We make drive components on our own lines and tooling. One of our customers, a machine builder, needs a compact AC servo motor for a single robot or machine axis. It bolts to a gearbox and starts, stops and reverses all day. Gear oil stands at its flange, and coolant splashes the rest. The motor is closed and has no fan. The axis is balanced, so no holding brake is wanted.

A cover closes the space behind the motor, so both leads must leave on top and run forward. The fitter puts in the four flange bolts from the motor's side and tightens them with a straight hex key, with the motor complete.

The drive sits in its own cabinet. It expects 8,192 counts a turn, an index, and the rotor's rough position at power-on, so that the axis starts without a search move.

| Item | Target or limit |
|---|---|
| Volume | 10,000 a year |
| Output | 300 W; 1.96 N·m at 1,500 r/min; 5.88 N·m peak; 3,000 r/min top |
| Drive | 200 V, 3.2 A continuous, 10 A peak |
| Shaft load | 392 N across, 26 mm ahead of the mounting face; 147 N along |
| Bearing life | 20,000 h at 1,500 r/min under both loads |
| Flange | 90 mm square; pilot 80 h7, 5 mm high; four M6 on a 100 mm circle |
| Shaft end | 14 h6, reaching 37 mm ahead of the face; key 5 × 5 × 16; M5 centre hole |
| Length behind the face | at most 165 mm |
| Height above the axis | at most 80 mm |
| Mass | at most 4 kg |
| Rotor inertia | at most 3 kg·cm² |
| Sealing | IP65, except the inline plugs |
| Surroundings | 0 to 40 °C |
| Works cost | about €120 |

The designer's answer:

**What the gearbox and the drive ask**

1.96 N·m at 157 rad/s is 308 W. Peak torque is three times that. The 392 N side load acts 26 mm ahead of the mounting face, outside both bearings, so the front bearing carries more than the load itself. The flange is fixed at 90 mm square, so torque has to come from length, and length is capped at 165 mm. Stations below are millimetres behind the mounting face.

**Torque inside a 90 mm square**

The stator is 82 mm outside, 49 mm in the bore and 55 mm long. It has twelve teeth with one coil each, around ten surface magnets. An overlapping winding would run more smoothly, but its end turns need about 20 mm at each end. A coil on its own tooth stands out about 8 mm. The extra 24 mm would take the motor from 147 to 171 mm, over the limit.

A larger, shorter rotor is the other option. At 60 mm it would leave 10.5 mm of stator ring for slots and yoke, against 16.5 mm now. Its inertia would be about 3.5 kg·cm², also over the limit. The rotor stays at 48 mm, with a running gap of 0.5 mm.

I reckon on 0.5 mWb a pole, still to be measured. Through a tooth of 6.5 × 55 mm that is 1.4 T, which the steel carries. With 36 turns a coil, the motor gives about 0.71 N·m per ampere: 2.8 A for rated torque and three times that, 8.4 A, for peak. Thirty turns would need 3.3 A continuous, more than the drive has. At 3,000 r/min the motor generates 0.71 × 314 / 3 = 74 V a phase, or 129 V between lines. Peak torque at that speed should need about 160 V.

Each phase holds some 21 m of 0.71 mm wire, about 1.2 Ω when warm. Copper loss at rated torque is 3 × 2.8² × 1.2 = 28 W, which leaves through frame and flange.

Both cores are stacks of 110 stampings in 0.5 mm M400-50A. The magnets are NdFeB, 3 mm thick. They are bonded on flats and wrapped in 0.3 mm of glass tape. At top speed each pulls outward with 0.0136 × 0.022 × 314² = 30 N. Two brass rings give metal to remove for balance.

**One casting from the front seam to the encoder**

An extruded tube with a separate rear bracket needs cheaper tooling, but it adds a machined joint, a seal and a second alignment to every motor. At 10,000 a year and €120, frame and rear bracket become one A380 die casting. It weighs about 0.56 kg; in zinc it would weigh some 0.8 kg more and take the motor past 4 kg. The stator seat, front spigot bore and rear bearing seat all open toward the front, so they can be turned in one setting. That keeps the 0.5 mm gap even. The casting needs draft, so it is 90 mm across at the rear and about 88 mm at the front.

The corners are channelled for the flange bolts. A 5 mm hex key on the bolt's axis reaches in to radius 47.1, and the highest land in the channel is at 46.7. A relief to radius 44 clears the bolt heads and leaves only 1.5 mm of wall to the spigot bore.

The stack is shrunk in, 0.045 to 0.165 mm tight. At 140 °C the bore has grown about 0.21 mm, so the stack drops in. In service the hot aluminium gives back roughly 0.04 mm, so the loosest pair barely grips. A 3 mm spring pin in a notch therefore keys the stack. Peak torque puts about 5.88 / 0.040 = 147 N on it. The notch leaves the pin 0.1 mm a side, so the loosest pair must still be tested hot, under reversals.

**Shaft, bearings and gear oil**

The bearings' centres are 88 mm apart, and the side load hangs 37.5 mm ahead of the front one. The front bearing carries 392 × 125.5 / 88 = 559 N and the rear one 167 N. Thrust can add 147 N, and the spring behind the rear bearing 60 N, so the front equivalent load is about 0.56 × 559 + 2 × 207 = 730 N. A 6003, rated near 6 kN, would last under 10,000 h. A 6205, near 14 kN, gives about 80,000 h. A 6204 would also do, but the 25 mm journal is 2.4 times as stiff as a 20 mm one.

The front bearing fixes the shaft both ways. Its inner ring sits between a collar and a circlip, and its outer ring is clamped by a steel retainer with three M4 screws. The rear 6202 slides against a 60 N wave washer, because the aluminium frame grows more than the steel shaft.

The shaft is C45, turned and ground. Its weakest section is the 13.5 mm relief behind the shaft end. There 392 N on a 13.5 mm lever gives 22 MPa in bending, and peak torque adds 12 MPa in shear.

The oil seal runs on a land ground to 24.8 mm, so that the bearing passes over without scratching it. The lip gives up 0.2 mm of interference for this. The land must also be hardened, which isn't in the model yet.

**Reading the angle without inheriting the motor's play**

A glass disc with 2,048 lines gives 8,192 counts. It must run 0.4 mm from its detector. Fixed straight to the motor shaft, that gap would move about 0.07 mm with heat and would also collect the casting tolerances. So the encoder has its own spindle and two 698 bearings, and one shoulder and one faced deck set the gap.

The spindle's nose sits in the motor shaft and is drawn home by one M3 screw. A flat 0.3 mm leaf spring stops the body from turning. It yields to run-out and growth and has no backlash. The body is a small A380 casting.

Three commutation tracks report the rotor's position at power-on. No key sets their phase. Direct current holds the rotor while the spindle is turned to the index and clamped. This saves a keyed rotor stack, but a replaced encoder must be phased again.

**Leads that leave on top**

An upright gland of 20 mm on the frame's pad, with a 28 mm bend above it, would stand 95 mm above the axis, over the limit. So the power lead lies flat and enters a die-cast hood on the pad. Ribs squeeze its 7 mm sheath to 5.6 mm, to take a pull before the joints do; their grip is still to be tested. The phase cores go straight to a connection board that lies around the rear bearing's hub and takes no length of its own. The earth core is the longest, so it comes taut last.

The encoder lead leaves the front of a cable box, held inside by a steel P-clip. A stamped lid folds over the box's top and front, so one gasket seals both faces. An O-ring squeezed by 23% seals the front joint, and flat NBR gaskets, rubber bushes and sealing washers under the through screws seal the others.

**Assembly and service**

1. Wind the stator, solder on the connection board and power lead, thread the lead out through the frame's window, and shrink the stator in.
2. Build the rotor with its bearings into the front bracket, and guide it into the frame.
3. Fit and phase the encoder.
4. Close the rear housing, lid and hood, stick on the warning label, and crimp on the plugs.

The encoder is reached by removing lid and rear housing. The stator cannot be replaced on its own.

**Check against the brief**

- Volume: met by the choice of processes; castings, stampings and mouldings suit 10,000 a year.
- Rated and peak torque, 300 W, top speed: to be tested; 2.8 A and 8.4 A calculated, within the drive's limits.
- Shaft loads: met; tripled for the notch, 22 MPa bending and 12 MPa shear at the weakest section combine to about 90 MPa, and C45 bears some 250 MPa in endless reversals.
- Reversing duty: open; the customer has yet to give the cycle, whose rms torque must stay within 1.96 N·m.
- No brake, no fan: met, neither is fitted.
- Bearing life: met for rolling fatigue, about 80,000 h against 20,000 h; grease life to be tested.
- Flange and shaft end: nominal sizes met, with a pilot of 80 × 5 mm, four 6.6 mm holes on 100 mm, and a 14 mm end reaching 37 mm; the h7 and h6 limits must still go into the tolerance list.
- Bolt access: met at nominal sizes, with 0.4 mm beside the key. The margin is thin, but the channel is open outward, so the key can lean away from a casting that runs large.
- Leads: met; both leave on top and run forward.
- Length: met, 147.3 of 165 mm.
- Height: met, 69.5 of 80 mm over the lid's screw heads.
- Mass: met by estimate, 3.5 of 4 kg.
- Inertia: met by calculation, about 2.4 of 3 kg·cm².
- Counts, index and power-on position: to be tested; the disc carries the tracks for all three.
- IP65, and gear oil at the shaft seal: to be tested.
- 40 °C surroundings: to be tested. I expect about 82 °C at the frame and 90 °C at the encoder's main board, which therefore needs chips rated for 125 °C. A frame at 82 °C burns a hand within seconds, so a label of 50 × 25 mm on the frame's side carries the hot-surface sign and calls for a ventilated guard wherever someone can reach the motor. The hazard stays open until the buyer, who has yet to be asked, agrees to fit one.
- Cost: not costed; parts, tooling and labour must be priced against the €120 before release. The one-piece frame and the keyless encoder serve it.

design.py (build123d, millimetres) builds the pieces and their assembly, and ends with product, the parts list, where each made piece names the folder of its shop programs. Its other words: bodies: what moves as one, the first standing still; joins: how the copies of a body hold; joints: a tree, each at 0 in the pose drawn; flexible: thin and springy; cables: drawn only; order: each copy with the way it comes from, and how far; show: about six seconds of the product at work; stands: false if it is held, hung or bolted down; mounted: what a wall, door or bench holds; part_of: the larger machine; in_place: wound, tied or threaded where it sits; yearly: how many are made in a year; spec: the ratings, loads, sizes and flows of such a product; drives: what moves each axis; tools: tool points with their payload; tolerances: datums, sizes and fits that matter, by piece. Part 1 of 3:

FILE: design.py
"""AC servo motor, 300 W, 200 V, 1500 r/min, with a 90 mm flange, an optical encoder and flying leads.

Pieces on the motor's axis are built along their own z, with y up. A station (..._AT) is a distance
behind the mounting face; a height (..._Y) counts from the axis.
"""

import functools
import math

from build123d import *


# Flange, to the standard face of a 90 mm servo motor: pilot 80 h7, four holes 6.6 on a circle of 100
FLANGE, FLANGE_T, FLANGE_CORNERS = 90, 10, 120
MOUNT_CIRCLE, MOUNT_HOLE, MOUNT_ANGLE = 100, 6.6, 45
PILOT_D, PILOT_H, PILOT_FACE_D, PILOT_STEP = 80, 5, 75, 0.5
POCKET_IN, POCKET_OUT, POCKET_DEPTH, POCKET_RIB, POCKET_LAND = 23.5, 33.5, 3, 6, 16  # the land is in degrees
TIE_CIRCLE, TIE_ANGLE, TIE_SEAT_AT = 92, 30, 4.5  # the screws that hold bracket and rear housing on the frame
RETAINER_CIRCLE, RETAINER_ANGLE, RETAINER_SEAT_AT = 64, 30, 2.5
COUNTERBORE_D, M4_CLEAR, M3_CLEAR, EAR_CORE_D = 8, 4.5, 3.4, 5
AXIS_HEIGHT = FLANGE / 2

# Castings
STOCK, UNDERCUT = 0.5, 0.25  # left on faces that are machined; depth of the relief at a shoulder
OUTER_DRAFT, INNER_DRAFT, LONG_DRAFT = 1.5, 3, 0.5

# Frame
FRONT_SEAM_AT, REAR_SEAM_AT, REAR_END_AT = 12.5, 113, 147
EAR, EAR_R, CHANNEL_R = 28.2, 2.2, 45.7  # the corner channels that clear the mounting bolts
LAND_R, LAND_AT = 46.7, 104.5
RELIEF_W, RELIEF_R, RELIEF_END_AT, WASHER_ROOM_D = 6.5, 44, 29, 11.6  # room for the mounting bolts' heads
FLUTE_D, FLUTE_ANGLES = 14, (30, 60, 71, 109, 120, 150, 210, 240, 300, 330)  # flutes in the bore thin the ears and the pad's edges
PAD_Y, PAD_W, HOOD_SEAT_AT = 47, 37.5, 61
BOX_W, BOX_Y, BOX_WALL_AT, BOX_EDGE_R, BOX_FOOT_R = 41, 63.5, 108, 2, 2.5
REAR_WALL_AT, REAR_RIBS, REAR_RIB_AT, REAR_RIB_T, REAR_BOSS_R = 109.5, 6, 103.5, 3, 3.6
REAR_HUB_D, REAR_HUB_END_AT, REAR_HUB_HOLE = 43, 110, 24
REAR_SPIGOT_D, REAR_SPIGOT_ID, REAR_SPIGOT_H, REAR_RECESS_D = 81, 76, 2.5, 35
WINDOW_W, WINDOW_L, WINDOW_AT, WINDOW_R = 17, 10, 89.5, 3.5  # the power lead's way through the frame
EARTH_AT, EARTH_X, TAG_TURN = 80.5, -5.5, 8
LOCK_PIN_D, LOCK_PIN_L, LOCK_PIN_X, LOCK_PIN_AT, NOTCH_Y = 3, 6, 4.5, 65, 39.6  # the pin on which the stator's notch slides in, and which keys it
LOCK_PIN_Y = NOTCH_Y + 0.3  # its tip stays clear of the notch's floor
LABEL_L, LABEL_H, LABEL_T, LABEL_AT = 50, 25, 0.15, 62  # the hot-surface warning; the side's draft keeps it within the flange's square

# Bearings and seals: 6205, 6202, 698, oil seal 25 x 40 x 7, O-ring 82 x 1.5
FRONT_BEARING, REAR_BEARING, ENCODER_BEARING = (25, 52, 15), (15, 35, 11), (8, 19, 6)  # bore, outside, width
FRONT_BEARING_AT, REAR_BEARING_AT = 4, 94
FRONT_BEARING_END_AT = FRONT_BEARING_AT + FRONT_BEARING[2]
REAR_BEARING_END_AT = REAR_BEARING_AT + REAR_BEARING[2]
SEAL_OD, SEAL_W, SEAL_SEAT_AT, SEAL_SHOULDER_D = 40, 7, 2, 37
O_RING_BORE, O_RING_CORD, O_RING_AT, O_GROOVE_D, O_GROOVE_W = 82, 1.5, 15.5, 82.7, 2
REAR_WAVE = dict(outside=34.6, bore=29, thick=0.4, high=1.7, free=3)  # 46 N a mm: 60 N as fitted
ENCODER_WAVE, WAVE_BITE = dict(outside=18.6, bore=15.3, thick=0.25, high=1, free=1.6), 0.15  # 45 N a mm: 27 N as fitted
REAR_SEAT_END_AT = REAR_BEARING_END_AT + REAR_WAVE["high"]
FRONT_HUB_D, SPIGOT_D, SPIGOT_ID, FRONT_WEB_AT = 59, 85, 79.4, 2
RETAINER_D, RETAINER_BORE, RETAINER_T, RETAINER_COLLAR_H = 76, 45, 2.5, 1.5
BEARING_PROUD = 0.15  # the front bearing stands out of its seat, so that the retainer clamps it
BRACKET_END_AT = FRONT_BEARING_END_AT - BEARING_PROUD
M3_SEAL, M4_SEAL, LOCK_WASHER = (6, 3.2, 0.5), (7, 4.2, 1), (6, 3.2, 0.4)  # washers under screws: outside, bore, thickness
FRONT_CLIP = dict(groove=23.9, slot=1.3, thick=1.2, back=3, lug=4.4, lug_w=4, gap=4.2, eye=2)  # DIN 471 25 x 1.2
ENCODER_CLIP = dict(groove=7.6, slot=0.9, thick=0.8, back=1.5, lug=3.2, lug_w=2.4, gap=1.8, eye=1.2)  # DIN 471 8 x 0.8

# Shaft: end 14 h6 with a key DIN 6885 A 5 x 5 x 16
SHAFT_END_D, SHAFT_END_AT, NECK_D, NECK_AT, SEAL_LAND_AT = 14, -37, 20, -12.5, -7.5
KEY_B, KEY_L, KEY_AT, KEYWAY_B, KEYWAY_DEPTH = 5, 16, -26, 4.98, 3  # keyway P9
SEAL_LAND_D, SEAL_LAND_END_AT = FRONT_BEARING[0] - 0.2, 0.2  # the bearing passes over the land without touching it
CENTRE_TAP, CENTRE_RELIEF, CENTRE_D = (5, 12.5, 17), (5.3, 4), 8.1  # centre hole DIN 332 D M5: thread, its depth, drilled depth
COLLAR_D, CORE_SEAT_D, REAR_COLLAR_D, TAIL_D, TAIL_END_AT = 30, 24, 19, 14, 113
TAIL_BORE, TAIL_FLOOR_AT, TAIL_CENTRE_D, TAIL_TAP = 7, 106, 9, (3, 6.5, 8.5)  # 7 H7 for the encoder's spindle, with a 60 degree centre at its mouth
NET_T, NET_TIP, NET_PITCH, NET_MESHES, NET_OPEN, NET_GRIP = 0.8, 7, 5.2, 8, 0.7, 0.04  # the packing net

# Stator: 12 teeth, one coil of 36 turns on each
TEETH, STATOR_D, STATOR_BORE, SHRINK_FIT = 12, 82, 49, 0.09
STACK_LIMITS, STATOR_SEAT_LIMITS = [-0.045, 0.05], [-0.025, 0]  # on the two diameters of the shrink fit, so that a hot frame still grips
STACK_AT, STACK_L, LAMINATION_T = 32, 55, 0.5
TOOTH_W, TOOTH_NECK, TOOTH_ROOT, TIP_T, SLOT_MOUTH = 6.5, 26.2, 36, 1, 3
PEG_R, PEG_D, PEG_HOLE_D, PEG_L, PEGS = 37.8, 1.8, 2.1, 2.5, 4
LINER_T, LINER_LIP, LINER_CUFF = 0.5, 2, 2.5  # the cuff stands out of the stack and laps the insulator: the creepage to the iron
COIL_IN, COIL_OUT, COIL_CORNER_R, NEEDLE_LANE = 27, 35.4, 1, 2.4  # 36 turns of 0.76 over the enamel fill 58% of the room beside the lane
SADDLE_H = LINER_CUFF + COIL_CORNER_R
INSULATOR_OD, INSULATOR_ID, INSULATOR_T = 78.6, 49.4, 2
CHEEK_T, INNER_CHEEK_H, INNER_CHEEK_W, OUTER_CHEEK_H, OUTER_CHEEK_W = 1.2, 6, 9, 8, 10
PIN_R, PIN_D, PIN_L, PIN_SUNK, PIN_BOSS_D = 36.5, 1, 10, 4, 3
PIN_POST_H, PIN_COLLAR_D, PIN_COLLAR_T, WIRE_D, WRAPS = 2.5, 1.8, 0.5, 0.71, 3  # the wire is wrapped on the post; the connection ring lies on the collar
RING_OD, RING_ID, RING_T, RING_FLAT_Y = 76, 47, 1.6, 33.5
PHASE_PAD_Y, PHASE_PAD_PITCH, PHASE_HOLE, PIN_HOLE_D = 27, 5.5, 1.3, PIN_D + 0.2
LAMINATIONS, STACK_END_AT = round(STACK_L / LAMINATION_T), STACK_AT + STACK_L
BOSS_END_AT = STACK_END_AT + OUTER_CHEEK_H
RING_AT = BOSS_END_AT + PIN_POST_H + PIN_COLLAR_T
TOOTH_ANGLES = [90 + (k + 0.5) * 360 / TEETH for k in range(TEETH)]  # a slot lies on top, under the lead hole

# Rotor: 10 surface magnets under a glass band
POLES, ROTOR_D, BAND_T, MAGNET_T, MAGNET_W = 10, 48, 0.3, 3, 12
NIB_H, LIGHTENING_D, LIGHTENING_R, PRESS_FIT = 0.6, 3.5, 16.2, 0.06
BALANCE_D, BALANCE_T = ROTOR_D - 2 * BAND_T, 2.5
MAGNET_SEAT, CORE_AT, CORE_END_AT = ROTOR_D / 2 - BAND_T - MAGNET_T, STACK_AT - BALANCE_T, STACK_END_AT + BALANCE_T

# Encoder: it rides on the motor's shaft by its spindle, and a leaf spring, the coupling, keeps its body from turning
COUPLING_AT, COUPLING_T, COUPLING_D, COUPLING_BORE = 117, 0.3, 79, 28
LEAF_W, LEAF_SPAN, LEAF_WINDOW, LEAF_FOOT_D, LEAF_TRIM = 1.2, 34, 5, 7, 2  # the trim is the slots' travel, for the last degrees of phase
LUG_X, LUG_D, BODY_FOOT_Y, BODY_FOOT_D, BODY_FOOT_H = 33.5, 8, 25, 7, 1.2  # the coupling is screwed to two lugs of the frame and two feet of the body
BODY_D, BODY_WALL, BODY_DECK_T, BODY_HUB_D, BODY_BAND_D, BODY_BAND_H = 58, 2.5, 3.5, 25, 59, 4
ENCODER_BEARING_AT, BODY_LIP_T, BODY_LIP_D = 117, 1.5, 16
ENCODER_BEARINGS_AT = (ENCODER_BEARING_AT, ENCODER_BEARING_AT + ENCODER_BEARING[2] + ENCODER_WAVE["high"])
BODY_TOP_AT = ENCODER_BEARINGS_AT[1] + ENCODER_BEARING[2]
SPINDLE_END_AT, SPINDLE_FLATS, SPINDLE_FLATS_L, SPINDLE_HOLE_D = 140.5, 6, 2, 9  # it stands out of a hole in the main board, with flats to turn it by
DISC_D, DISC_T, TRACK_R, DISC_HUB_D, DISC_HUB_T = 40, 1, 17, 20, 1.5
CHIP_H, OPTICAL_GAP = 0.9, 0.4  # lines of 52 um in 850 nm light keep 92% of their contrast across this gap, and 71% across twice as much
DUST_RING_H, DUST_RING_T, ARM_T, ARM_W, LAMP_BOSS_D, LAMP_BOSS_H = 7, 1.5, 2, 23, 6, 2
BOARD_T, BOARD_SCREW_CIRCLE, BOARD_SCREW_HOLE, BOARD_SCREW_ANGLE = 1.6, 50, 2.7, 45
LAMP_D, LAMP_LEGS, LAMP_PADS_Y, LEG_HOLE, LAMP_WINDOW_D = 3, 2.54, -11, 0.9, LAMP_BOSS_D + 0.4
DETECTOR_W, DETECTOR_Y, DETECTOR_T, DETECTOR_SCREW, DETECTOR_HOLE = 27.5, (-24.2, -11), 1, (11, -20.5), 2.2  # the screws' heads stand outside the disc
HEADER_PINS, HEADER_PITCH, HEADER_Y, HEADER_HOLE = 8, 2, -22.5, 0.8
SOCKET_Y, SOCKET_W, SOCKET_L, SOCKET_H, SOCKET_POLES, SOCKET_PITCH = 22, 15.8, 4.1, 4.2, 10, 1.25  # JST GH
BODY_AT, BODY_HUB_AT, BOARD_AT = COUPLING_AT + COUPLING_T, ENCODER_BEARING_AT - BODY_LIP_T, BODY_TOP_AT + DUST_RING_H
BODY_RIM_AT, DISC_AT = BODY_AT + BODY_FOOT_H, BODY_TOP_AT + DETECTOR_T + CHIP_H + OPTICAL_GAP

# Rear housing and lid
HOUSING_WALL, HOUSING_END_T, HOUSING_DRAFT, HOUSING_BOSS_R, HEAD_RECESS = 3.2, 2.5, 1, 5.3, 2.5
BOX_SIDE_T, LEDGE_T, BOX_OPENING, BOX_OPENING_END_AT = 2.2, 5, 20, 139
LID_T, LID_END_AT, LID_SCREW_X, LID_SCREWS_AT, LID_HEM_Y = 1.5, 147, 14.5, (116.5, 142.5), 47.5
OUTLET_Y, OUTLET_D, GROMMET_HOLE, GROMMET_OD, GROMMET_BORE, GROMMET_LIP, ENCODER_CABLE_D = 54, 6.5, 8, 12, 4.5, 2, 5
LID_CORNER_R, LID_W, GROMMET_NOTCH = 2, BOX_W - 1, GROMMET_OD + 0.5
REAR_GASKET_T, LID_GASKET_T, HOOD_GASKET_T, SQUEEZE = 0.5, 2, 1, 0.8
HOUSING_AT, LID_GAP = REAR_SEAM_AT + REAR_GASKET_T * SQUEEZE, LID_GASKET_T * SQUEEZE
LID_COLLAR_D = M3_CLEAR + LID_T  # collars round the screws stop the lid on its gasket
LID_Y, LID_FRONT_AT = BOX_Y + LID_GAP + LID_T, BOX_WALL_AT - LID_GAP - LID_T

# The encoder lead's anchorage: a steel P-clip on a bracket inside the cable box
CLIP_BORE, CLIP_T, CLIP_W, CLIP_SCREW_X, CLIP_AT = 4.5, 0.5, 9, 6, 121.5
ANCHOR_T, ANCHOR_W, ANCHOR_END_AT, ANCHOR_HEM_Y, ANCHOR_SCREW, ANCHOR_COLLAR_H = 1.2, 24, 127.5, 41, (8, 44.5), 1.1
ANCHOR_Y = OUTLET_Y - CLIP_BORE / 2 - CLIP_T

# Power hood and tie saddle, built on the pad with x toward the rear and z up
HOOD_AT, FOOT_L, FOOT_W, FOOT_T, FOOT_SCREWS = 80, 36, 40, 2, (24, 29)
HOOD_X, HOOD_W, HOOD_H, HOOD_WALL, HOOD_BEVEL, HOOD_SLOPE = (-7.5, 13), 21, 13, 1.7, 3, 5
NOZZLE_D, NOZZLE_L, NOZZLE_Z, NOZZLE_BORE, POWER_CABLE_D = 11.5, 4.5, 7, 8.5, 7
HOOD_BLEND_R, BUSH_LIP_D, BUSH_LIP_T = 1, 10.5, 1.5
BUSH_OD, BUSH_BORE, BUSH_FLANGE_W, BUSH_FLANGE_T = 8.7, 6.7, 12, 1.2  # its wall is squeezed by a quarter between nozzle and lead
JAWS_X, JAW_T, JAW_GAP, CRADLE_X = (-2.5, 1), 1.4, 5.6, (-2.3, 5.5)  # ribs of hood and lead bush squeeze the sheath by a fifth
SLEEVE_T, SLEEVE_END_Y = 1, 40  # the lead bush lines the frame's window
HOOD_STOP_D, HOOD_STOP_H = 6, HOOD_GASKET_T * SQUEEZE  # bosses under the foot stop the hood on its gasket
HOOD_Y, NOZZLE_X, HOOD_WINDOW = PAD_Y + HOOD_STOP_H, HOOD_X[0] - NOZZLE_L, (HOOD_X[0] + 1.5, HOOD_X[1] + 1.5)
POWER_Y, CORE_D = HOOD_Y + NOZZLE_Z, 1.6
TAG_D, TAG_T, TAG_NECK, TAG_BARREL, TAG_ANGLE = 5.5, 0.8, 5.5, (3.4, 1.7, 4.8), 60  # the earth's ring terminal, its barrel bent down into the window
SADDLE_AT, SADDLE_SCREW_X, SADDLE_W, SADDLE_TOP, SADDLE_WALL = 52.5, 12.5, 7.6, 5, 1.4
SADDLE_BRIDGE, SADDLE_TAB_T, SADDLE_SILL = (-13.5, -5.5), 2.5, 0.9  # the bridge's ends count from the screw

TAP_DRILL = {2: 1.6, 2.5: 2.05, 3: 2.5, 4: 3.3, 5: 4.2}
ON_END = (Align.CENTER, Align.CENTER, Align.MIN)


def polar(radius, angle):
    return radius * math.cos(math.radians(angle)), radius * math.sin(math.radians(angle))


def bolt_circle(diameter, count, start):
    return [polar(diameter / 2, start + k * 360 / count) for k in range(count)]


def lean(depth, angle):
    return abs(depth) * math.tan(math.radians(angle))


MOUNT_HOLES = bolt_circle(MOUNT_CIRCLE, 4, MOUNT_ANGLE)
TIE_HOLES = bolt_circle(TIE_CIRCLE, 4, TIE_ANGLE)
EAR_CORES = bolt_circle(TIE_CIRCLE, 4, 90 - TIE_ANGLE - 1)  # hollow the ears that have no screw
RETAINER_HOLES = bolt_circle(RETAINER_CIRCLE, 3, RETAINER_ANGLE)
LUG_HOLES = [(side * LUG_X, 0) for side in (-1, 1)]
BODY_HOLES = [(0, side * BODY_FOOT_Y) for side in (-1, 1)]
ANCHOR_HOLES = [(side * ANCHOR_SCREW[0], ANCHOR_SCREW[1]) for side in (-1, 1)]
BOARD_HOLES = bolt_circle(BOARD_SCREW_CIRCLE, 4, BOARD_SCREW_ANGLE)
DETECTOR_HOLES = [(side * DETECTOR_SCREW[0], DETECTOR_SCREW[1]) for side in (-1, 1)]
HEADER_HOLES = [((k - (HEADER_PINS - 1) / 2) * HEADER_PITCH, HEADER_Y) for k in range(HEADER_PINS)]
LAMP_HOLES = [(side * LAMP_LEGS / 2, LAMP_PADS_Y) for side in (-1, 1)]
PHASE_HOLES = [(k * PHASE_PAD_PITCH, PHASE_PAD_Y) for k in (0, -1, 1)]  # U, W, V
PIN_HOLES = [polar(PIN_R, angle) for angle in TOOTH_ANGLES]
FOOT_HOLES = [(a * FOOT_SCREWS[0] / 2, b * FOOT_SCREWS[1] / 2) for a in (-1, 1) for b in (-1, 1)]
LID_TOP_HOLES = [(side * LID_SCREW_X, at) for at in LID_SCREWS_AT for side in (-1, 1)]  # x, station
LID_FRONT_HOLES = [(side * LID_SCREW_X, OUTLET_Y) for side in (-1, 1)]
PAD_HOLES = [(y, HOOD_AT + x) for x, y in FOOT_HOLES]  # x, station
TIE_TAP, HOOD_TAP, SADDLE_TAP, BODY_TAP, BOARD_TAP = (4, 10, 12.5), (3, 5.6, 6.4), (3, 4.6, 5.5), (3, 6.6, 7.6), (2.5, 6, 7.6)  # thread, its depth, drilled depth


def half_section(*corners):
    """Half of a round piece's section, as (radius, z) corners."""
    with BuildSketch(Plane.XZ) as section:
        Polygon(*corners, align=None)
    return section.sketch


def drafted(outline, start, end, angle, tip_r=0):
    """The outline drawn out from z = start to z = end, narrowing by the draft angle; a core's tip is rounded."""
    way = 1 if end > start else -1
    with BuildPart() as prism:
        extrude(Pos(0, 0, start) * outline, amount=abs(end - start), dir=(0, 0, way))
        draft(prism.faces().filter_by(Plane.XY, reverse=True), Plane((0, 0, start), z_dir=(0, 0, way)), angle)
        if tip_r:
            fillet(prism.faces().sort_by(Axis.Z, reverse=way < 0)[-1].edges(), tip_r)
    return prism.part


def cone(diameter, start, end, angle):
    """A round boss or core pin from z = start to z = end, narrowing by the draft angle."""
    with BuildPart() as pin:
        revolve(half_section((0, start), (diameter / 2, start), (diameter / 2 - lean(end - start, angle), end), (0, end)))
    return pin.part


def tapped_hole(thread, depth, drilled):
    """A blind tapped hole going down from z = 0, with the drill's point."""
    core = TAP_DRILL[thread] / 2
    with BuildPart() as hole:
        revolve(half_section((0, 0), (thread / 2, 0), (thread / 2, -depth), (core, -depth), (core, -drilled), (0, -drilled - lean(core, 20))))
    return hole.part


def groove(inner_r, outer_r, start, width):
    """The ring that a grooving tool takes out, from z = start on."""
    with BuildPart() as ring:
        revolve(half_section((inner_r, start), (outer_r, start), (outer_r, start + width), (inner_r, start + width)))
    return ring.part


def on_top(x, y, station):
    """A place on top of the motor, with its z pointing up."""
    return Location((x, y, station), (-90, 0, 0))


def facing_front(x, y, station):
    return Location((x, y, station), (0, 180, 0))


def channelled_square(channel_r, ear=EAR, inset=0.0):
    """A square with four corner channels, its corners sharp."""
    across, ears = FLANGE - 2 * inset, 2 * (ear - inset)
    with BuildSketch() as outline:
        Circle(channel_r - inset)
        Rectangle(across, across, mode=Mode.INTERSECT)
        Rectangle(across, ears)
        Rectangle(ears, across)
    return outline.sketch


def body_outline(channel_r, ear=EAR, box_y=None):
    """The body's section, with the cable box if its top is given."""
    with BuildSketch() as outline:
        add(channelled_square(channel_r, ear))
        fillet(outline.vertices(), EAR_R)
        if box_y:
            Rectangle(BOX_W, box_y, align=(Align.CENTER, Align.MIN))
            fillet([v for v in outline.vertices() if math.dist((abs(v.X), v.Y), (BOX_W / 2, FLANGE / 2)) < 0.01], BOX_FOOT_R)
    return outline.sketch


def pocket_outline(inner, outer, start, rib_at, rib, corner, land=1):
    """A ring sector that runs from the angle start, or from a land along x, to the side of a rib."""
    with BuildSketch() as pocket:
        Polygon((0, 0), *(polar(2 * outer, a) for a in sorted((start, rib_at))), align=None)
        Circle(outer, mode=Mode.INTERSECT)
        Circle(inner, mode=Mode.SUBTRACT)
        Rectangle(4 * outer, rib, rotation=rib_at, mode=Mode.SUBTRACT)
        Rectangle(4 * outer, land, mode=Mode.SUBTRACT)
        fillet(pocket.vertices(), corner)
    return pocket.sketch


# ---------------------------------------------------------------- housings


@functools.cache
def front_bracket_casting():
    """The front bracket as it leaves the die, which parts in the stock on the mounting face."""
    face, rear = -PILOT_H - STOCK, BRACKET_END_AT + STOCK
    with BuildSketch() as flange:
        Rectangle(FLANGE, FLANGE)
        Circle(FLANGE_CORNERS / 2, mode=Mode.INTERSECT)
        fillet(flange.vertices(), 2)
    with BuildSketch() as screw_way:
        with Locations((RETAINER_CIRCLE / 2 + 1.75, 0)):
            SlotCenterToCenter(3.5, 4 + RETAINER_T + 0.7)  # takes the retainer's collar, which lines the thread up with its screw
    with BuildPart() as casting:
        add(drafted(flange.sketch, -STOCK, FLANGE_T, OUTER_DRAFT))
        add(drafted(body_outline(CHANNEL_R - 0.5, ear=EAR - 0.5), -STOCK, FRONT_SEAM_AT + STOCK, OUTER_DRAFT))
        add(cone(PILOT_D + 2 * STOCK + 0.2, -STOCK, face, 2))
        add(cone(SPIGOT_D + 2 * STOCK + 0.2, FRONT_SEAM_AT, rear, 2))
        seal, lip, seat = SEAL_OD / 2 - STOCK, SEAL_SHOULDER_D / 2 - STOCK, FRONT_BEARING[1] / 2 - STOCK
        revolve(half_section((0, face), (seal + 0.2, face), (seal - 0.25, SEAL_SEAT_AT - STOCK), (lip, SEAL_SEAT_AT - STOCK),
                             (lip - 0.2, FRONT_BEARING_AT + STOCK), (seat - 0.4, FRONT_BEARING_AT + STOCK), (seat + 0.25, rear), (0, rear)), mode=Mode.SUBTRACT)
        with PolarLocations(0, len(RETAINER_HOLES), RETAINER_ANGLE):
            add(drafted(screw_way.sketch, rear, RETAINER_SEAT_AT + 3, 2, 0.5), mode=Mode.SUBTRACT)
            for side in (-1, 1):
                add(drafted(pocket_outline(POCKET_IN, POCKET_OUT, side * POCKET_LAND, side * 60, POCKET_RIB, 1.2), face, POCKET_DEPTH - PILOT_H, 6, 0.6), mode=Mode.SUBTRACT)
                add(drafted(pocket_outline(FRONT_HUB_D / 2, SPIGOT_ID / 2, 0, side * 60, 3, 1.8, land=10.5), rear, FRONT_WEB_AT, 2.5, 0.8), mode=Mode.SUBTRACT)
        with Locations(*MOUNT_HOLES):
            add(cone(MOUNT_HOLE - 0.4, FLANGE_T, -STOCK, INNER_DRAFT), mode=Mode.SUBTRACT)
            add(cone(WASHER_ROOM_D, FRONT_SEAM_AT + STOCK, FLANGE_T, INNER_DRAFT), mode=Mode.SUBTRACT)
        with Locations(*RETAINER_HOLES):
            add(cone(COUNTERBORE_D - 0.5, face, RETAINER_SEAT_AT - STOCK, 4), mode=Mode.SUBTRACT)
        with Locations(*TIE_HOLES):
            add(cone(COUNTERBORE_D - 0.5, -STOCK, TIE_SEAT_AT - STOCK, 5), mode=Mode.SUBTRACT)
            add(cone(M4_CLEAR - 0.3, FRONT_SEAM_AT + STOCK, TIE_SEAT_AT - STOCK, INNER_DRAFT), mode=Mode.SUBTRACT)
        with Locations(*EAR_CORES):
            add(cone(EAR_CORE_D, FRONT_SEAM_AT + STOCK, FRONT_WEB_AT, INNER_DRAFT), mode=Mode.SUBTRACT)
    return casting.part


# The turned contours of the front bracket, as (radius, station)
PILOT_CONTOUR = [(PILOT_FACE_D / 2, -PILOT_H), (PILOT_FACE_D / 2, PILOT_STEP - PILOT_H), (PILOT_D / 2 - 1, PILOT_STEP - PILOT_H), (PILOT_D / 2, PILOT_STEP + 1 - PILOT_H), (PILOT_D / 2, 0)]
SEAL_CONTOUR = [(SEAL_OD / 2 + 0.4, -PILOT_H), (SEAL_OD / 2, 1 - PILOT_H), (SEAL_OD / 2, SEAL_SEAT_AT), (SEAL_SHOULDER_D / 2, SEAL_SEAT_AT)]
FRONT_SEAT_CONTOUR = [(FRONT_BEARING[1] / 2 + 0.5, BRACKET_END_AT), (FRONT_BEARING[1] / 2, BRACKET_END_AT - 0.5), (FRONT_BEARING[1] / 2, FRONT_BEARING_AT), (SEAL_SHOULDER_D / 2, FRONT_BEARING_AT)]
SPIGOT_R = SPIGOT_D / 2 - 0.05
SPIGOT_CONTOUR = [(SPIGOT_R - 0.5, BRACKET_END_AT), (SPIGOT_R, BRACKET_END_AT - 1), (SPIGOT_R, FRONT_SEAM_AT)]


def make_front_bracket():
    far = FLANGE_CORNERS
    with BuildPart() as bracket:
        add(front_bracket_casting())
        revolve(half_section(*PILOT_CONTOUR, (far, 0), (far, FRONT_SEAM_AT), *SPIGOT_CONTOUR[::-1], *FRONT_SEAT_CONTOUR, *SEAL_CONTOUR[::-1]), mode=Mode.INTERSECT)
        add(groove(O_GROOVE_D / 2, SPIGOT_D / 2, O_RING_AT - O_GROOVE_W / 2, O_GROOVE_W), mode=Mode.SUBTRACT)
        with Locations(*MOUNT_HOLES):
            Hole(MOUNT_HOLE / 2)
        with Locations(*(facing_front(x, y, 0) for x, y in TIE_HOLES)):
            CounterBoreHole(M4_CLEAR / 2, COUNTERBORE_D / 2, TIE_SEAT_AT)
        with Locations(*(facing_front(x, y, -PILOT_H) for x, y in RETAINER_HOLES)):
            CounterBoreHole(M4_CLEAR / 2, COUNTERBORE_D / 2, PILOT_H + RETAINER_SEAT_AT)
    return bracket.part


@functools.cache
def frame_casting():
    """Frame and rear bracket in one, as they leave the die, which parts at the rear seam."""
    front, parting, rear = FRONT_SEAM_AT - STOCK, REAR_SEAM_AT + STOCK, REAR_SEAM_AT + REAR_SPIGOT_H
    with BuildSketch() as pad:
        Trapezoid(PAD_W + 3, PAD_Y + 1.2 - (FLANGE / 2 - 2), 70, align=(Align.CENTER, Align.MIN))
    with BuildSketch() as seat:
        with Locations((0, FLANGE / 2 - 2)):
            Rectangle(BOX_W, PAD_Y + 1.2 - (FLANGE / 2 - 2), align=(Align.CENTER, Align.MIN))
    with BuildPart() as box_wall:
        add(drafted(body_outline(LAND_R, box_y=BOX_Y), parting, BOX_WALL_AT, LONG_DRAFT))
        fillet(box_wall.faces().sort_by(Axis.Z)[0].edges().sort_by(Axis.Y)[-1], BOX_EDGE_R)
    with BuildSketch() as relief:
        Rectangle(RELIEF_W / 2, RELIEF_W, align=(Align.MIN, Align.CENTER))
    with BuildSketch() as rib:
        with Locations((REAR_HUB_D / 2 - 1, 0)):
            Rectangle((SPIGOT_D - REAR_HUB_D) / 2 + 1.5, REAR_RIB_T, align=(Align.MIN, Align.CENTER))
    with BuildPart() as casting:
        add(drafted(body_outline(CHANNEL_R), parting, front, LONG_DRAFT))
        add(drafted(body_outline(LAND_R), parting, LAND_AT, LONG_DRAFT))
        add(box_wall.part)
        add(drafted(Pos(0, FLANGE / 2 - 2) * pad.sketch, parting, front, LONG_DRAFT))
        add(drafted(seat.sketch, parting, HOOD_SEAT_AT, LONG_DRAFT))
        add(cone(REAR_SPIGOT_D + 2 * STOCK, parting, rear, INNER_DRAFT))
        with PolarLocations(RELIEF_R, len(MOUNT_HOLES), MOUNT_ANGLE):
            add(drafted(relief.sketch, front, RELIEF_END_AT, 1), mode=Mode.SUBTRACT)
        add(cone(REAR_SPIGOT_ID, rear, parting, 6), mode=Mode.SUBTRACT)
        with Locations(*LUG_HOLES):
            add(cone(LUG_D + 1.2, parting, COUPLING_AT + STOCK, 8))
        add(cone(REAR_RECESS_D, parting, REAR_HUB_END_AT, 6), mode=Mode.SUBTRACT)
        for holes, diameter, depth in ((EAR_CORES, EAR_CORE_D, 12), (TIE_HOLES, TAP_DRILL[4] - 0.2, 8)):
            with Locations(*holes):
                add(cone(diameter, parting, parting - depth, INNER_DRAFT), mode=Mode.SUBTRACT)
        mouth, hub, seat_r, hole = SPIGOT_D / 2 - 0.25, REAR_HUB_D / 2, REAR_BEARING[1] / 2 - STOCK, REAR_HUB_HOLE / 2 - STOCK
        step, bore = FRONT_BEARING_END_AT, STATOR_D / 2 - 0.3
        floor = bore - lean(REAR_WALL_AT - step, LONG_DRAFT)
        with Locations(*(polar(mouth - FLUTE_D / 2 - 0.02, angle) for angle in FLUTE_ANGLES)):
            add(cone(FLUTE_D, front, REAR_WALL_AT, LONG_DRAFT), mode=Mode.SUBTRACT)
        revolve(half_section((0, front), (mouth + 0.05, front), (mouth - 0.15, step), (bore, step + 1.5), (floor, REAR_WALL_AT - 1), (floor - 1, REAR_WALL_AT), (hub + 1.6, REAR_WALL_AT), (hub + 0.6, REAR_WALL_AT - 1),
                             (hub, REAR_BEARING_AT - STOCK), (seat_r + 0.2, REAR_BEARING_AT - STOCK), (seat_r - 0.4, REAR_SEAT_END_AT - STOCK),
                             (hole, REAR_SEAT_END_AT - STOCK), (hole - 0.3, REAR_HUB_END_AT), (0, REAR_HUB_END_AT)), mode=Mode.SUBTRACT)
        with PolarLocations(0, REAR_RIBS):
            add(drafted(rib.sketch, REAR_WALL_AT + 0.5, REAR_RIB_AT, INNER_DRAFT))
        with Locations(*LUG_HOLES):
            add(cone(2 * REAR_BOSS_R, REAR_WALL_AT + 0.5, REAR_RIB_AT, INNER_DRAFT))
    return casting.part


# The turned contours of the frame
STATOR_SEAT_CONTOUR = [(SPIGOT_D / 2 + 0.3, FRONT_SEAM_AT), (SPIGOT_D / 2, FRONT_SEAM_AT + 0.8), (SPIGOT_D / 2, FRONT_BEARING_END_AT + 0.5), (STATOR_D / 2, FRONT_BEARING_END_AT + 2.5),
                       (STATOR_D / 2, STACK_END_AT), (STATOR_D / 2 - 2, STACK_END_AT)]
REAR_SEAT_CONTOUR = [(REAR_BEARING[1] / 2 + 0.5, REAR_BEARING_AT), (REAR_BEARING[1] / 2, REAR_BEARING_AT + 0.5), (REAR_BEARING[1] / 2, REAR_SEAT_END_AT), (REAR_HUB_HOLE / 2, REAR_SEAT_END_AT)]
REAR_SPIGOT_END_AT = REAR_SEAM_AT + REAR_SPIGOT_H
REAR_SPIGOT_CONTOUR = [(REAR_SPIGOT_D / 2 - 0.5, REAR_SPIGOT_END_AT), (REAR_SPIGOT_D / 2, REAR_SPIGOT_END_AT - 0.5), (REAR_SPIGOT_D / 2, REAR_SEAM_AT)]


def make_frame():
    far = FLANGE_CORNERS
    with BuildPart() as frame:
        add(frame_casting())
        revolve(half_section((far, FRONT_SEAM_AT), (far, REAR_SEAM_AT), *REAR_SPIGOT_CONTOUR[::-1], (REAR_SPIGOT_D / 2 - 0.5, COUPLING_AT), (REAR_HUB_HOLE / 2, COUPLING_AT),
                             *REAR_SEAT_CONTOUR[::-1], (STATOR_D / 2 - 2, REAR_BEARING_AT), *STATOR_SEAT_CONTOUR[::-1]), mode=Mode.INTERSECT)
        add(groove(STATOR_D / 2 - 1, STATOR_D / 2 + UNDERCUT, STACK_END_AT - LAMINATION_T, LAMINATION_T), mode=Mode.SUBTRACT)  # lets the stack reach its shoulder
        with Locations((0, PAD_Y, 0)):
            Box(FLANGE, 5, BOX_WALL_AT, align=(Align.CENTER, Align.MIN, Align.MIN), mode=Mode.SUBTRACT)
        with Locations(*(facing_front(x, y, FRONT_SEAM_AT) for x, y in TIE_HOLES), *((x, y, REAR_SEAM_AT) for x, y in TIE_HOLES)):
            add(tapped_hole(*TIE_TAP), mode=Mode.SUBTRACT)
        with Locations(*((x, y, COUPLING_AT) for x, y in LUG_HOLES)):
            add(tapped_hole(*BODY_TAP), mode=Mode.SUBTRACT)
        with Locations(*(on_top(x, PAD_Y, at) for x, at in PAD_HOLES), *((x, y, REAR_SEAM_AT) for x, y in ANCHOR_HOLES)):
            add(tapped_hole(*HOOD_TAP), mode=Mode.SUBTRACT)
        with Locations(on_top(SADDLE_SCREW_X, PAD_Y, SADDLE_AT)):
            add(tapped_hole(*SADDLE_TAP), mode=Mode.SUBTRACT)
        with BuildSketch(Plane(on_top(0, PAD_Y, WINDOW_AT))):
            RectangleRounded(WINDOW_W, WINDOW_L, WINDOW_R)
        extrude(amount=-10, mode=Mode.SUBTRACT)
        with Locations(on_top(EARTH_X, PAD_Y, EARTH_AT)):
            Hole(3 / 2, 10)
        with Locations(on_top(LOCK_PIN_X, PAD_Y, LOCK_PIN_AT)):
            Hole(LOCK_PIN_D / 2, 10)
        with Locations(*((x, y, REAR_SEAM_AT) for x, y in LID_FRONT_HOLES)):
            Hole(3 / 2, 6)
        with Locations((0, OUTLET_Y, REAR_SEAM_AT)):
            Hole(OUTLET_D / 2, 6)
    return frame.part


def housing_room(box_side=BOX_SIDE_T):
    """The inside of the rear housing at its mouth, round the four screw bosses and under the lid's ledges."""
    with BuildSketch() as room:
        add(channelled_square(LAND_R, inset=HOUSING_WALL))
        Rectangle(BOX_W - 2 * box_side, BOX_Y - LEDGE_T, align=(Align.CENTER, Align.MIN))
        with Locations(*TIE_HOLES):
            Circle(HOUSING_BOSS_R, mode=Mode.SUBTRACT)
        fillet(room.vertices(), 1.5)
    return room.sketch


def box_opening():
    with BuildSketch() as opening:
        with Locations((0, BOX_Y)):
            Rectangle(BOX_OPENING, 4 * LEDGE_T)
    return opening.sketch


def housing_form():
    """The rear housing's outside, with stock on the lid's seat."""
    return drafted(body_outline(LAND_R, box_y=BOX_Y + STOCK + 0.4), HOUSING_AT - STOCK, REAR_END_AT, HOUSING_DRAFT)


def housing_core():
    with BuildPart() as core:
        add(drafted(housing_room(), HOUSING_AT - STOCK, REAR_END_AT - HOUSING_END_T, OUTER_DRAFT, 0.5))
        add(drafted(box_opening(), HOUSING_AT - STOCK, BOX_OPENING_END_AT, OUTER_DRAFT))
    return core.part


@functools.cache
def rear_housing_casting():
    """The rear housing as it leaves the die, which parts at its mouth."""
    mouth, heads = HOUSING_AT - STOCK, REAR_END_AT - HEAD_RECESS
    with BuildSketch() as recess:
        with Locations((1.5, 1.5)):
            RectangleRounded(12, 12, 4.4)
    with BuildPart() as casting:
        add(housing_form())
        chamfer(casting.faces().sort_by(Axis.Z)[-1].edges(), 0.5)
        add(housing_core(), mode=Mode.SUBTRACT)
        with Locations(*(Location((x, y), 90 * k) for k, (x, y) in enumerate(TIE_HOLES))):
            add(drafted(recess.sketch, REAR_END_AT + 0.1, heads, 6), mode=Mode.SUBTRACT)
            add(cone(M4_CLEAR + 0.9, mouth, (mouth + heads) / 2, OUTER_DRAFT), mode=Mode.SUBTRACT)
            add(cone(M4_CLEAR + 0.9, heads, (mouth + heads) / 2, OUTER_DRAFT), mode=Mode.SUBTRACT)
    return casting.part


def make_rear_housing():
    with BuildPart() as housing:
        add(rear_housing_casting())
        with Locations((0, BOX_Y, HOUSING_AT)):
            Box(2 * FLANGE, 2 * FLANGE, FLANGE, align=(Align.CENTER, Align.MAX, Align.MIN), mode=Mode.INTERSECT)
        with Locations(*(on_top(x, BOX_Y, at) for x, at in LID_TOP_HOLES)):
            Hole(3 / 2, LEDGE_T + 3)
    return housing.part


def make_rear_gasket():
    with BuildPart() as gasket:
        with BuildSketch():
            add(body_outline(LAND_R, box_y=BOX_Y))
            add(housing_room(box_side=6.5), mode=Mode.SUBTRACT)
            add(box_opening(), mode=Mode.SUBTRACT)
            with Locations(*TIE_HOLES):
                Circle(4.2 / 2, mode=Mode.SUBTRACT)
        extrude(amount=REAR_GASKET_T)
    return gasket.part


def lid_screw_seats():
    """The lid's outer face at each of its six screws, with z pointing out; x counts stations, z heights."""
    return [*(Location((at, y, LID_Y)) for y, at in LID_TOP_HOLES), *(Location((LID_FRONT_AT, y, z), (0, -90, 0)) for y, z in LID_FRONT_HOLES)]


def bent_sheet(thickness, radius, end_at, width):
    """A sheet that lies on the cable box and is bent down over its front; x counts stations, z heights."""
    x, z = BOX_WALL_AT + BOX_EDGE_R, BOX_Y - BOX_EDGE_R
    with BuildPart() as sheet:
        with BuildSketch(Plane.XZ) as side:
            for r, mode in ((radius + thickness, Mode.ADD), (radius, Mode.SUBTRACT)):
                with Locations((x - r, z + r)):
                    RectangleRounded(FLANGE, FLANGE, r, align=(Align.MIN, Align.MAX), mode=mode)
            with Locations((end_at, LID_HEM_Y)):
                Rectangle(FLANGE, FLANGE, align=(Align.MAX, Align.MIN), mode=Mode.INTERSECT)
        extrude(amount=width / 2, both=True)
        fillet(sheet.edges().filter_by(Axis.Z).group_by(Axis.X)[-1] + sheet.edges().filter_by(Axis.X).group_by(Axis.Z)[0], LID_CORNER_R)
    return sheet.part


def make_box_lid():
    with BuildPart() as lid:
        add(bent_sheet(LID_T, BOX_EDGE_R + LID_GAP, LID_END_AT, LID_W))
        with Locations(*lid_screw_seats()):
            Cylinder(LID_COLLAR_D / 2, LID_T + LID_GAP, align=(Align.CENTER, Align.CENTER, Align.MAX))
            Hole(M3_CLEAR / 2, 4)
        with Locations(Location((LID_FRONT_AT, 0, OUTLET_Y), (0, -90, 0))):
            Hole(GROMMET_HOLE / 2, 2)
    return lid.part


def make_lid_gasket():
    with BuildPart() as gasket:
        add(bent_sheet(LID_GASKET_T, BOX_EDGE_R, LID_END_AT + 0.3, BOX_W))
        with Locations(*lid_screw_seats()):
            Hole(LID_COLLAR_D / 2 + 0.05, 4)
        with BuildSketch(Plane.XY.offset(BOX_Y)):
            with Locations((HOUSING_AT + 2, 0)):
                RectangleRounded(BOX_OPENING_END_AT - HOUSING_AT - 2, BOX_OPENING - 3, 2, align=(Align.MIN, Align.CENTER))
        extrude(amount=LID_GASKET_T, mode=Mode.SUBTRACT)
        with BuildSketch(Plane.YZ.offset(BOX_WALL_AT)):
            with Locations((0, OUTLET_Y - GROMMET_NOTCH)):
                SlotCenterToCenter(2 * GROMMET_NOTCH, GROMMET_NOTCH, rotation=90)  # clears the grommet's inner lip
        extrude(amount=-LID_GASKET_T, mode=Mode.SUBTRACT)
    return gasket.part


def make_lead_bracket():
    """An angle on the inside of the cable box's front wall, whose shelf carries the encoder lead's clip."""
    with BuildPart() as bracket:
        with BuildSketch(Plane.YZ):
            for inset, mode in ((0, Mode.ADD), (ANCHOR_T, Mode.SUBTRACT)):
                with Locations((ANCHOR_Y - inset, REAR_SEAM_AT + inset)):
                    RectangleRounded(FLANGE, FLANGE, 2 * ANCHOR_T - inset, align=(Align.MAX, Align.MIN), mode=mode)
            with Locations((ANCHOR_HEM_Y, ANCHOR_END_AT)):
                Rectangle(FLANGE, FLANGE, align=(Align.MIN, Align.MAX), mode=Mode.INTERSECT)
        extrude(amount=ANCHOR_W / 2, both=True)
        with Locations(*((x, y, REAR_SEAM_AT) for x, y in ANCHOR_HOLES)):
            Hole(M3_CLEAR / 2, 2 * ANCHOR_T)
        with Locations(on_top(CLIP_SCREW_X, ANCHOR_Y, CLIP_AT)):
            Cylinder((3 + ANCHOR_T) / 2, ANCHOR_T + ANCHOR_COLLAR_H, align=(Align.CENTER, Align.CENTER, Align.MAX))
            Hole(3 / 2, 3)
    return bracket.part


def hood_form(inset):
    """The hood's bevelled body, or its inside if inset by the wall."""
    x0, x1, half, top = HOOD_X[0] + inset, HOOD_X[1] - inset, HOOD_W / 2 - inset, HOOD_H - inset
    bevel, slope = HOOD_BEVEL - 0.6 * inset, HOOD_SLOPE - 0.6 * inset
    with BuildSketch() as plan:
        with Locations(((x0 + x1) / 2, 0)):
            RectangleRounded(x1 - x0, 2 * half, 1.5 if inset else 2)
    with BuildPart() as form:
        add(drafted(plan.sketch, 0, top, INNER_DRAFT))
        with BuildSketch(Plane.YZ):
            Polygon((-half, 0), (half, 0), (half, top - bevel - 0.5), (half - bevel - 0.5, top), (bevel + 0.5 - half, top), (-half, top - bevel - 0.5), align=None)
        extrude(amount=FOOT_L, both=True, mode=Mode.INTERSECT)
        with BuildSketch(Plane.XZ):
            Polygon((x0, 0), (x1, 0), (x1, top - slope), (x1 - 1.5 * slope, top), (x0, top), align=None)
        extrude(amount=FOOT_W, both=True, mode=Mode.INTERSECT)
        ridges = form.edges().filter_by(Axis.Y).filter_by_position(Axis.Z, top - slope - 1, top)
        fillet(ridges.filter_by_position(Axis.X, 0, x1), 1.5)
    return form.part


@functools.cache
def power_hood_casting():
    """The hood as it leaves the die, which parts under its foot."""
    with BuildSketch() as foot:
        RectangleRounded(FOOT_L, FOOT_W, 2)
    with BuildSketch() as jaw:
        RectangleRounded(JAW_T + 0.3, POWER_CABLE_D + 2, 0.7)
    with BuildPart() as nozzle:
        with BuildSketch(Plane.YZ.offset(NOZZLE_X)):
            with Locations((0, NOZZLE_Z)):
                Circle(NOZZLE_D / 2)
            Trapezoid(NOZZLE_D + 2 * lean(NOZZLE_Z, OUTER_DRAFT), NOZZLE_Z, 90 - OUTER_DRAFT, align=(Align.CENTER, Align.MIN))
        extrude(amount=NOZZLE_L + 1)
        split(bisect_by=Plane(Location((NOZZLE_X, 0, 0), (0, 90 + OUTER_DRAFT, 0))))
    with BuildPart() as casting:
        add(drafted(foot.sketch, 0, FOOT_T, 5))
        add(hood_form(0))
        add(nozzle.part)
        on_foot = casting.faces().filter_by(Plane.XY).filter_by_position(Axis.Z, FOOT_T - 0.01, FOOT_T + 0.01)[0]
        fillet(on_foot.inner_wires().edges().filter_by_position(Axis.X, HOOD_X[0] + 1, FOOT_L), HOOD_BLEND_R)
        add(hood_form(HOOD_WALL), mode=Mode.SUBTRACT)
        with Locations(*((x, 0) for x in JAWS_X)):
            add(drafted(jaw.sketch, HOOD_H - HOOD_WALL + 0.2, NOZZLE_Z + JAW_GAP / 2, 8, 0.4))
        with Locations(*FOOT_HOLES):
            add(cone(HOOD_STOP_D, 0, -HOOD_STOP_H, 6))
            add(cone(M3_CLEAR + 0.5, FOOT_T, -HOOD_STOP_H, 5), mode=Mode.SUBTRACT)
    return casting.part


def make_power_hood():
    with BuildPart() as hood:
        add(power_hood_casting())
        with Locations(Location((NOZZLE_X, 0, NOZZLE_Z), (0, -90, 0))):
            Hole(NOZZLE_BORE / 2, NOZZLE_L + HOOD_WALL + 2)
    return hood.part


def make_hood_gasket():
    with BuildPart() as gasket:
        with BuildSketch():
            RectangleRounded(FOOT_L, FOOT_W, 2)
            with Locations((HOOD_WINDOW[0], 0)):
                RectangleRounded(HOOD_WINDOW[1] - HOOD_WINDOW[0], HOOD_W - 2 * HOOD_WALL, 2, align=(Align.MIN, Align.CENTER), mode=Mode.SUBTRACT)
            with Locations(*FOOT_HOLES):
                Circle(HOOD_STOP_D / 2 + 0.1, mode=Mode.SUBTRACT)
        extrude(amount=HOOD_GASKET_T)
    return gasket.part


def make_power_bush():
    """A grommet: its lip lies against the hood's nozzle at z = 0, and its flange behind the hood's wall; x points up."""
    bore, sleeve, length = BUSH_BORE / 2, BUSH_OD / 2, NOZZLE_L + HOOD_WALL + lean(NOZZLE_Z, INNER_DRAFT)
    with BuildPart() as bush:
        revolve(half_section((0, BUSH_LIP_T), (BUSH_LIP_D / 2 - 0.6, BUSH_LIP_T), (BUSH_LIP_D / 2, BUSH_LIP_T - 0.6), (BUSH_LIP_D / 2, 0), (sleeve, 0), (sleeve, -length), (0, -length)))
        with BuildSketch(Plane.XY.offset(-length)):
            with Locations((sleeve, 0)):
                RectangleRounded(sleeve + BUSH_LIP_D / 2, BUSH_FLANGE_W, 2, align=(Align.MAX, Align.CENTER))
        extrude(amount=-BUSH_FLANGE_T)
        Hole(bore)
    return bush.part


def make_lead_bush():
    """It lines the frame's window, and its cradle lies on the pad under the hood's ribs; x counts from the hood's middle, z = 0 is the pad."""
    middle, top, front = WINDOW_AT - HOOD_AT, POWER_Y - JAW_GAP / 2 - PAD_Y, JAWS_X[0] - JAW_T
    rear, across, width = middle - WINDOW_L / 2 + SLEEVE_T, sum(CRADLE_X) / 2, CRADLE_X[1] - CRADLE_X[0]
    with BuildSketch() as sleeve:
        with Locations((middle, 0)):
            RectangleRounded(WINDOW_L + 0.04, WINDOW_W + 0.04, WINDOW_R)
    with BuildSketch() as way:
        with Locations((middle, 0)):
            RectangleRounded(WINDOW_L - 2 * SLEEVE_T, WINDOW_W - 2 * SLEEVE_T, WINDOW_R - SLEEVE_T)
    with BuildSketch() as cradle:
        with Locations((front, across)):
            RectangleRounded(rear - front, width, 0.6, align=(Align.MIN, Align.CENTER))
    with BuildSketch() as jaw:
        RectangleRounded(JAW_T + 0.3, width - 0.4, 0.6)
    with BuildPart() as bush:
        extrude(sleeve.sketch, amount=SLEEVE_END_Y - PAD_Y)
        add(drafted(cradle.sketch, 0, top - 2, 1))
        with Locations(*((x, across) for x in JAWS_X)):
            add(drafted(jaw.sketch, top - 2, top, 4, 0.4))
        add(drafted(way.sketch, SLEEVE_END_Y - PAD_Y, 0, 0.5), mode=Mode.SUBTRACT)
        with Locations((STACK_END_AT + 0.3 - HOOD_AT, 0, STATOR_D / 2 + 0.3 - PAD_Y)):
            Box(WINDOW_L, 2 * WINDOW_W, WINDOW_L, align=(Align.MAX, Align.CENTER, Align.MAX), mode=Mode.SUBTRACT)  # clears the stack
    return bush.part


def saddle_block():
    with BuildSketch() as plan:
        with Locations((0, SADDLE_BRIDGE[0])):
            RectangleRounded(SADDLE_W, SADDLE_W / 2 - SADDLE_BRIDGE[0], 1, align=(Align.CENTER, Align.MIN))
    return drafted(plan.sketch, 0, SADDLE_TOP, 1)

def make_tie_saddle():
    """A bridge for a cable tie, open both ways, with a screw tab and a sill all round; the screw is at the origin."""
    near, far = SADDLE_BRIDGE
    with BuildSketch() as base:
        with Locations((0, near - SADDLE_SILL)):
            RectangleRounded(SADDLE_W + 2 * SADDLE_SILL, SADDLE_W / 2 - near + 2 * SADDLE_SILL, 1 + SADDLE_SILL, align=(Align.CENTER, Align.MIN))
    with BuildPart() as sill:
        add(drafted(base.sketch, 0, SADDLE_SILL, 3))
        add(saddle_block(), mode=Mode.SUBTRACT)
    with BuildSketch() as tunnel:
        with Locations((0, near - 5)):
            Rectangle(SADDLE_W - 2 * SADDLE_WALL, far + 0.5 - near + 5, align=(Align.CENTER, Align.MIN))
    with BuildSketch() as cross_tunnel:
        with Locations((0, (near + far) / 2)):
            Rectangle(2 * SADDLE_W, 4)
    with BuildPart() as saddle:
        add(saddle_block())
        with BuildSketch(Plane.YZ):
            Polygon((far, SADDLE_TOP), (far + 2, SADDLE_TAB_T), (SADDLE_W, SADDLE_TAB_T), (SADDLE_W, SADDLE_TOP), align=None)
        extrude(amount=SADDLE_W, both=True, mode=Mode.SUBTRACT)
        add(drafted(tunnel.sketch, 0, SADDLE_TOP - SADDLE_WALL, 1), mode=Mode.SUBTRACT)
        with Locations((0, far + 1, 0)):
            Box(SADDLE_W - 2 * SADDLE_WALL, 2, 2 * SADDLE_TOP, mode=Mode.SUBTRACT)
        add(drafted(cross_tunnel.sketch, 0, SADDLE_SILL + 1.7, 1), mode=Mode.SUBTRACT)
        add(sill.part)
        Hole(M3_CLEAR / 2)
    return saddle.part


# ---------------------------------------------------------------- stator


def slot_corners():
    """One side of a slot that lies along x: from the mouth round the tooth to the middle of its bottom."""
    half = math.radians(180 / TEETH)
    beside = lambda along, off: (along * math.cos(half) + off * math.sin(half), along * math.sin(half) - off * math.cos(half))
    lip = math.sqrt((STATOR_BORE / 2 + TIP_T) ** 2 - (SLOT_MOUTH / 2) ** 2)
    return [(lip, SLOT_MOUTH / 2), beside(TOOTH_NECK, TOOTH_W / 2), beside(TOOTH_ROOT, TOOTH_W / 2), (TOOTH_ROOT / math.cos(half), 0)]


def slot_outline():
    side = [(STATOR_BORE / 2 - 2, SLOT_MOUTH / 2), *slot_corners()]
    with BuildSketch() as slot:
        Polygon(*((x, -y) for x, y in side), *side[-2::-1], align=None)
        fillet([v for v in slot.vertices() if v.X > slot_corners()[0][0] + 0.1], 2 * LINER_T)
    return slot.sketch


def lock_notch():
    with BuildSketch() as notch:
        with Locations((LOCK_PIN_X, NOTCH_Y)):
            RectangleRounded(LOCK_PIN_D + 0.2, 2, 0.25, align=(Align.CENTER, Align.MIN))
    return notch.sketch


def make_stator_lamination():
    with BuildPart() as lamination:
        with BuildSketch():
            Circle((STATOR_D + SHRINK_FIT) / 2)
            Circle(STATOR_BORE / 2, mode=Mode.SUBTRACT)
            with PolarLocations(0, TEETH):
                add(slot_outline(), mode=Mode.SUBTRACT)
            with PolarLocations(PEG_R, TEETH, 180 / TEETH):
                Circle(PEG_HOLE_D / 2, mode=Mode.SUBTRACT)  # pilots in the die, and seats for the insulators' pegs
            add(lock_notch(), mode=Mode.SUBTRACT)
        extrude(amount=LAMINATION_T)
    return lamination.part


def make_slot_liner():
    """A channel of film that lines a slot up to its mouth, and stands out of the stack by a cuff at each end."""
    with BuildPart() as liner:
        with BuildSketch() as section:
            side = slot_corners()
            Polygon(*((x, -y) for x, y in side), *side[-2::-1], align=None)
            fillet([v for v in section.vertices() if v.X > side[0][0] + 0.1], 2 * LINER_T)
            offset(amount=-LINER_T, kind=Kind.INTERSECTION, mode=Mode.SUBTRACT)
            way = (Vector(side[0]) - Vector(side[1])).normalized()
            end, across = Vector(side[1]) + way * LINER_LIP, Vector(-way.Y, way.X)
            cut = [end - across, end + across]
            Polygon((0, 0), *((p.X, -p.Y) for p in cut), *((p.X, p.Y) for p in cut[::-1]), align=None, mode=Mode.SUBTRACT)
        extrude(amount=STACK_L + 2 * LINER_CUFF)
    return liner.part


def insulator_tooth():
    """A saddle, still solid, between two cheeks, with the boss of a terminal pin, on a tooth that lies along x."""
    tip, neck, root = INSULATOR_ID / 2, TOOTH_NECK - 0.2, TOOTH_ROOT + 0.1
    with BuildSketch() as inner_cheek:
        side = [(tip, INNER_CHEEK_W / 2), (tip + 0.6, INNER_CHEEK_W / 2), (neck, TOOTH_W / 2)]
        Polygon(*((x, -y) for x, y in side), *side[::-1], align=None)
        fillet(inner_cheek.vertices(), 0.25)
    with BuildSketch() as outer_cheek:
        with Locations((root, 0)):
            RectangleRounded(CHEEK_T, OUTER_CHEEK_W, 0.4, align=(Align.MIN, Align.CENTER))
    with BuildPart() as tooth:
        with BuildSketch(Plane.YZ.offset(neck - 0.5)) as saddle:
            Rectangle(TOOTH_W, SADDLE_H, align=(Align.CENTER, Align.MIN))
            fillet(saddle.vertices().group_by(Axis.Y)[-1], COIL_CORNER_R)
        extrude(amount=root - neck + 1)
        add(drafted(inner_cheek.sketch, 0, INNER_CHEEK_H, 0.6))
        add(drafted(outer_cheek.sketch, 0, OUTER_CHEEK_H, 0.6))
        with Locations((PIN_R, 0)):
            add(cone(PIN_BOSS_D + 0.1, 0, OUTER_CHEEK_H, 0.6))
        with Locations((PIN_R, 0, OUTER_CHEEK_H)):
            Hole(PIN_D / 2 - 0.005, PIN_SUNK)
    return tooth.part


def make_coil_insulator():
    """One ring for all twelve teeth, through whose slots the liners' cuffs pass; z = 0 is the stack's end, and a tooth lies along x."""
    with BuildSketch() as hollow:
        with Locations((TOOTH_NECK + 0.5, 0)):
            RectangleRounded(PIN_R - PIN_BOSS_D / 2 - TOOTH_NECK - 0.5, TOOTH_W - 2 * CHEEK_T, 0.8, align=(Align.MIN, Align.CENTER))
    with BuildPart() as insulator:
        with BuildSketch():
            Circle(INSULATOR_OD / 2)
            Circle(INSULATOR_ID / 2 - 0.1, mode=Mode.SUBTRACT)
            with PolarLocations(0, TEETH, 180 / TEETH):
                add(slot_outline(), mode=Mode.SUBTRACT)
        extrude(amount=INSULATOR_T)
        with PolarLocations(0, TEETH):
            add(insulator_tooth())
            add(drafted(hollow.sketch, 0, SADDLE_H - CHEEK_T, 2), mode=Mode.SUBTRACT)
        with PolarLocations(PEG_R, PEGS):
            add(cone(PEG_D, 0, -PEG_L, 1))
    return insulator.part


def make_coil():
    """The room that the winding fills round a tooth that lies along x, and its end, wrapped on the terminal pin; z = 0 is the stack's front."""
    inside_w, inside_l, post = TOOTH_W + 2 * LINER_T, STACK_L + 2 * SADDLE_H, STACK_L + OUTER_CHEEK_H + 0.1
    with BuildPart() as coil:
        for x in (COIL_IN, COIL_OUT):
            build = lean(x, 180 / TEETH) - NEEDLE_LANE / 2 / math.cos(math.pi / TEETH) - inside_w / 2
            with BuildSketch(Plane.YZ.offset(x)):
                with Locations((0, STACK_L / 2)):
                    RectangleRounded(inside_w + 2 * build, inside_l + 2 * build, COIL_CORNER_R + build)
        loft()
        chamfer(coil.faces().filter_by(Axis.X).edges(), 0.5)
        with BuildSketch(Plane.YZ):
            with Locations((0, STACK_L / 2)):
                RectangleRounded(inside_w, inside_l, COIL_CORNER_R)
        extrude(amount=STATOR_D, mode=Mode.SUBTRACT)
        with Locations((PIN_R, 0)):
            Cylinder(PIN_BOSS_D / 2 + 0.1, 3 * STACK_L, mode=Mode.SUBTRACT)
        with BuildLine() as tail:
            side, level = (PIN_D + WIRE_D) / 2 - 0.1, post + WIRE_D / 2 + 0.1
            FilletPolyline((PIN_R - 4, side, level - 2), (PIN_R - 2.5, side, level), (PIN_R - 0.4, side, level), radius=WIRE_D)
        with BuildSketch(Plane(tail.line @ 0, z_dir=tail.line % 0)):
            Circle(WIRE_D / 2)
        sweep()
        with Locations((PIN_R, 0, post)):
            Cylinder(PIN_D / 2 + WIRE_D, WRAPS * WIRE_D, align=ON_END)
            Hole(PIN_D / 2, PIN_POST_H)
    return coil.part


def make_terminal_pin():
    with BuildPart() as pin:
        Cylinder(PIN_D / 2, PIN_L, align=ON_END)
        chamfer(pin.edges().filter_by(GeomType.CIRCLE), 0.15)
        with Locations((0, 0, PIN_SUNK + PIN_POST_H)):
            Cylinder(PIN_COLLAR_D / 2, PIN_COLLAR_T, align=ON_END)
    return pin.part
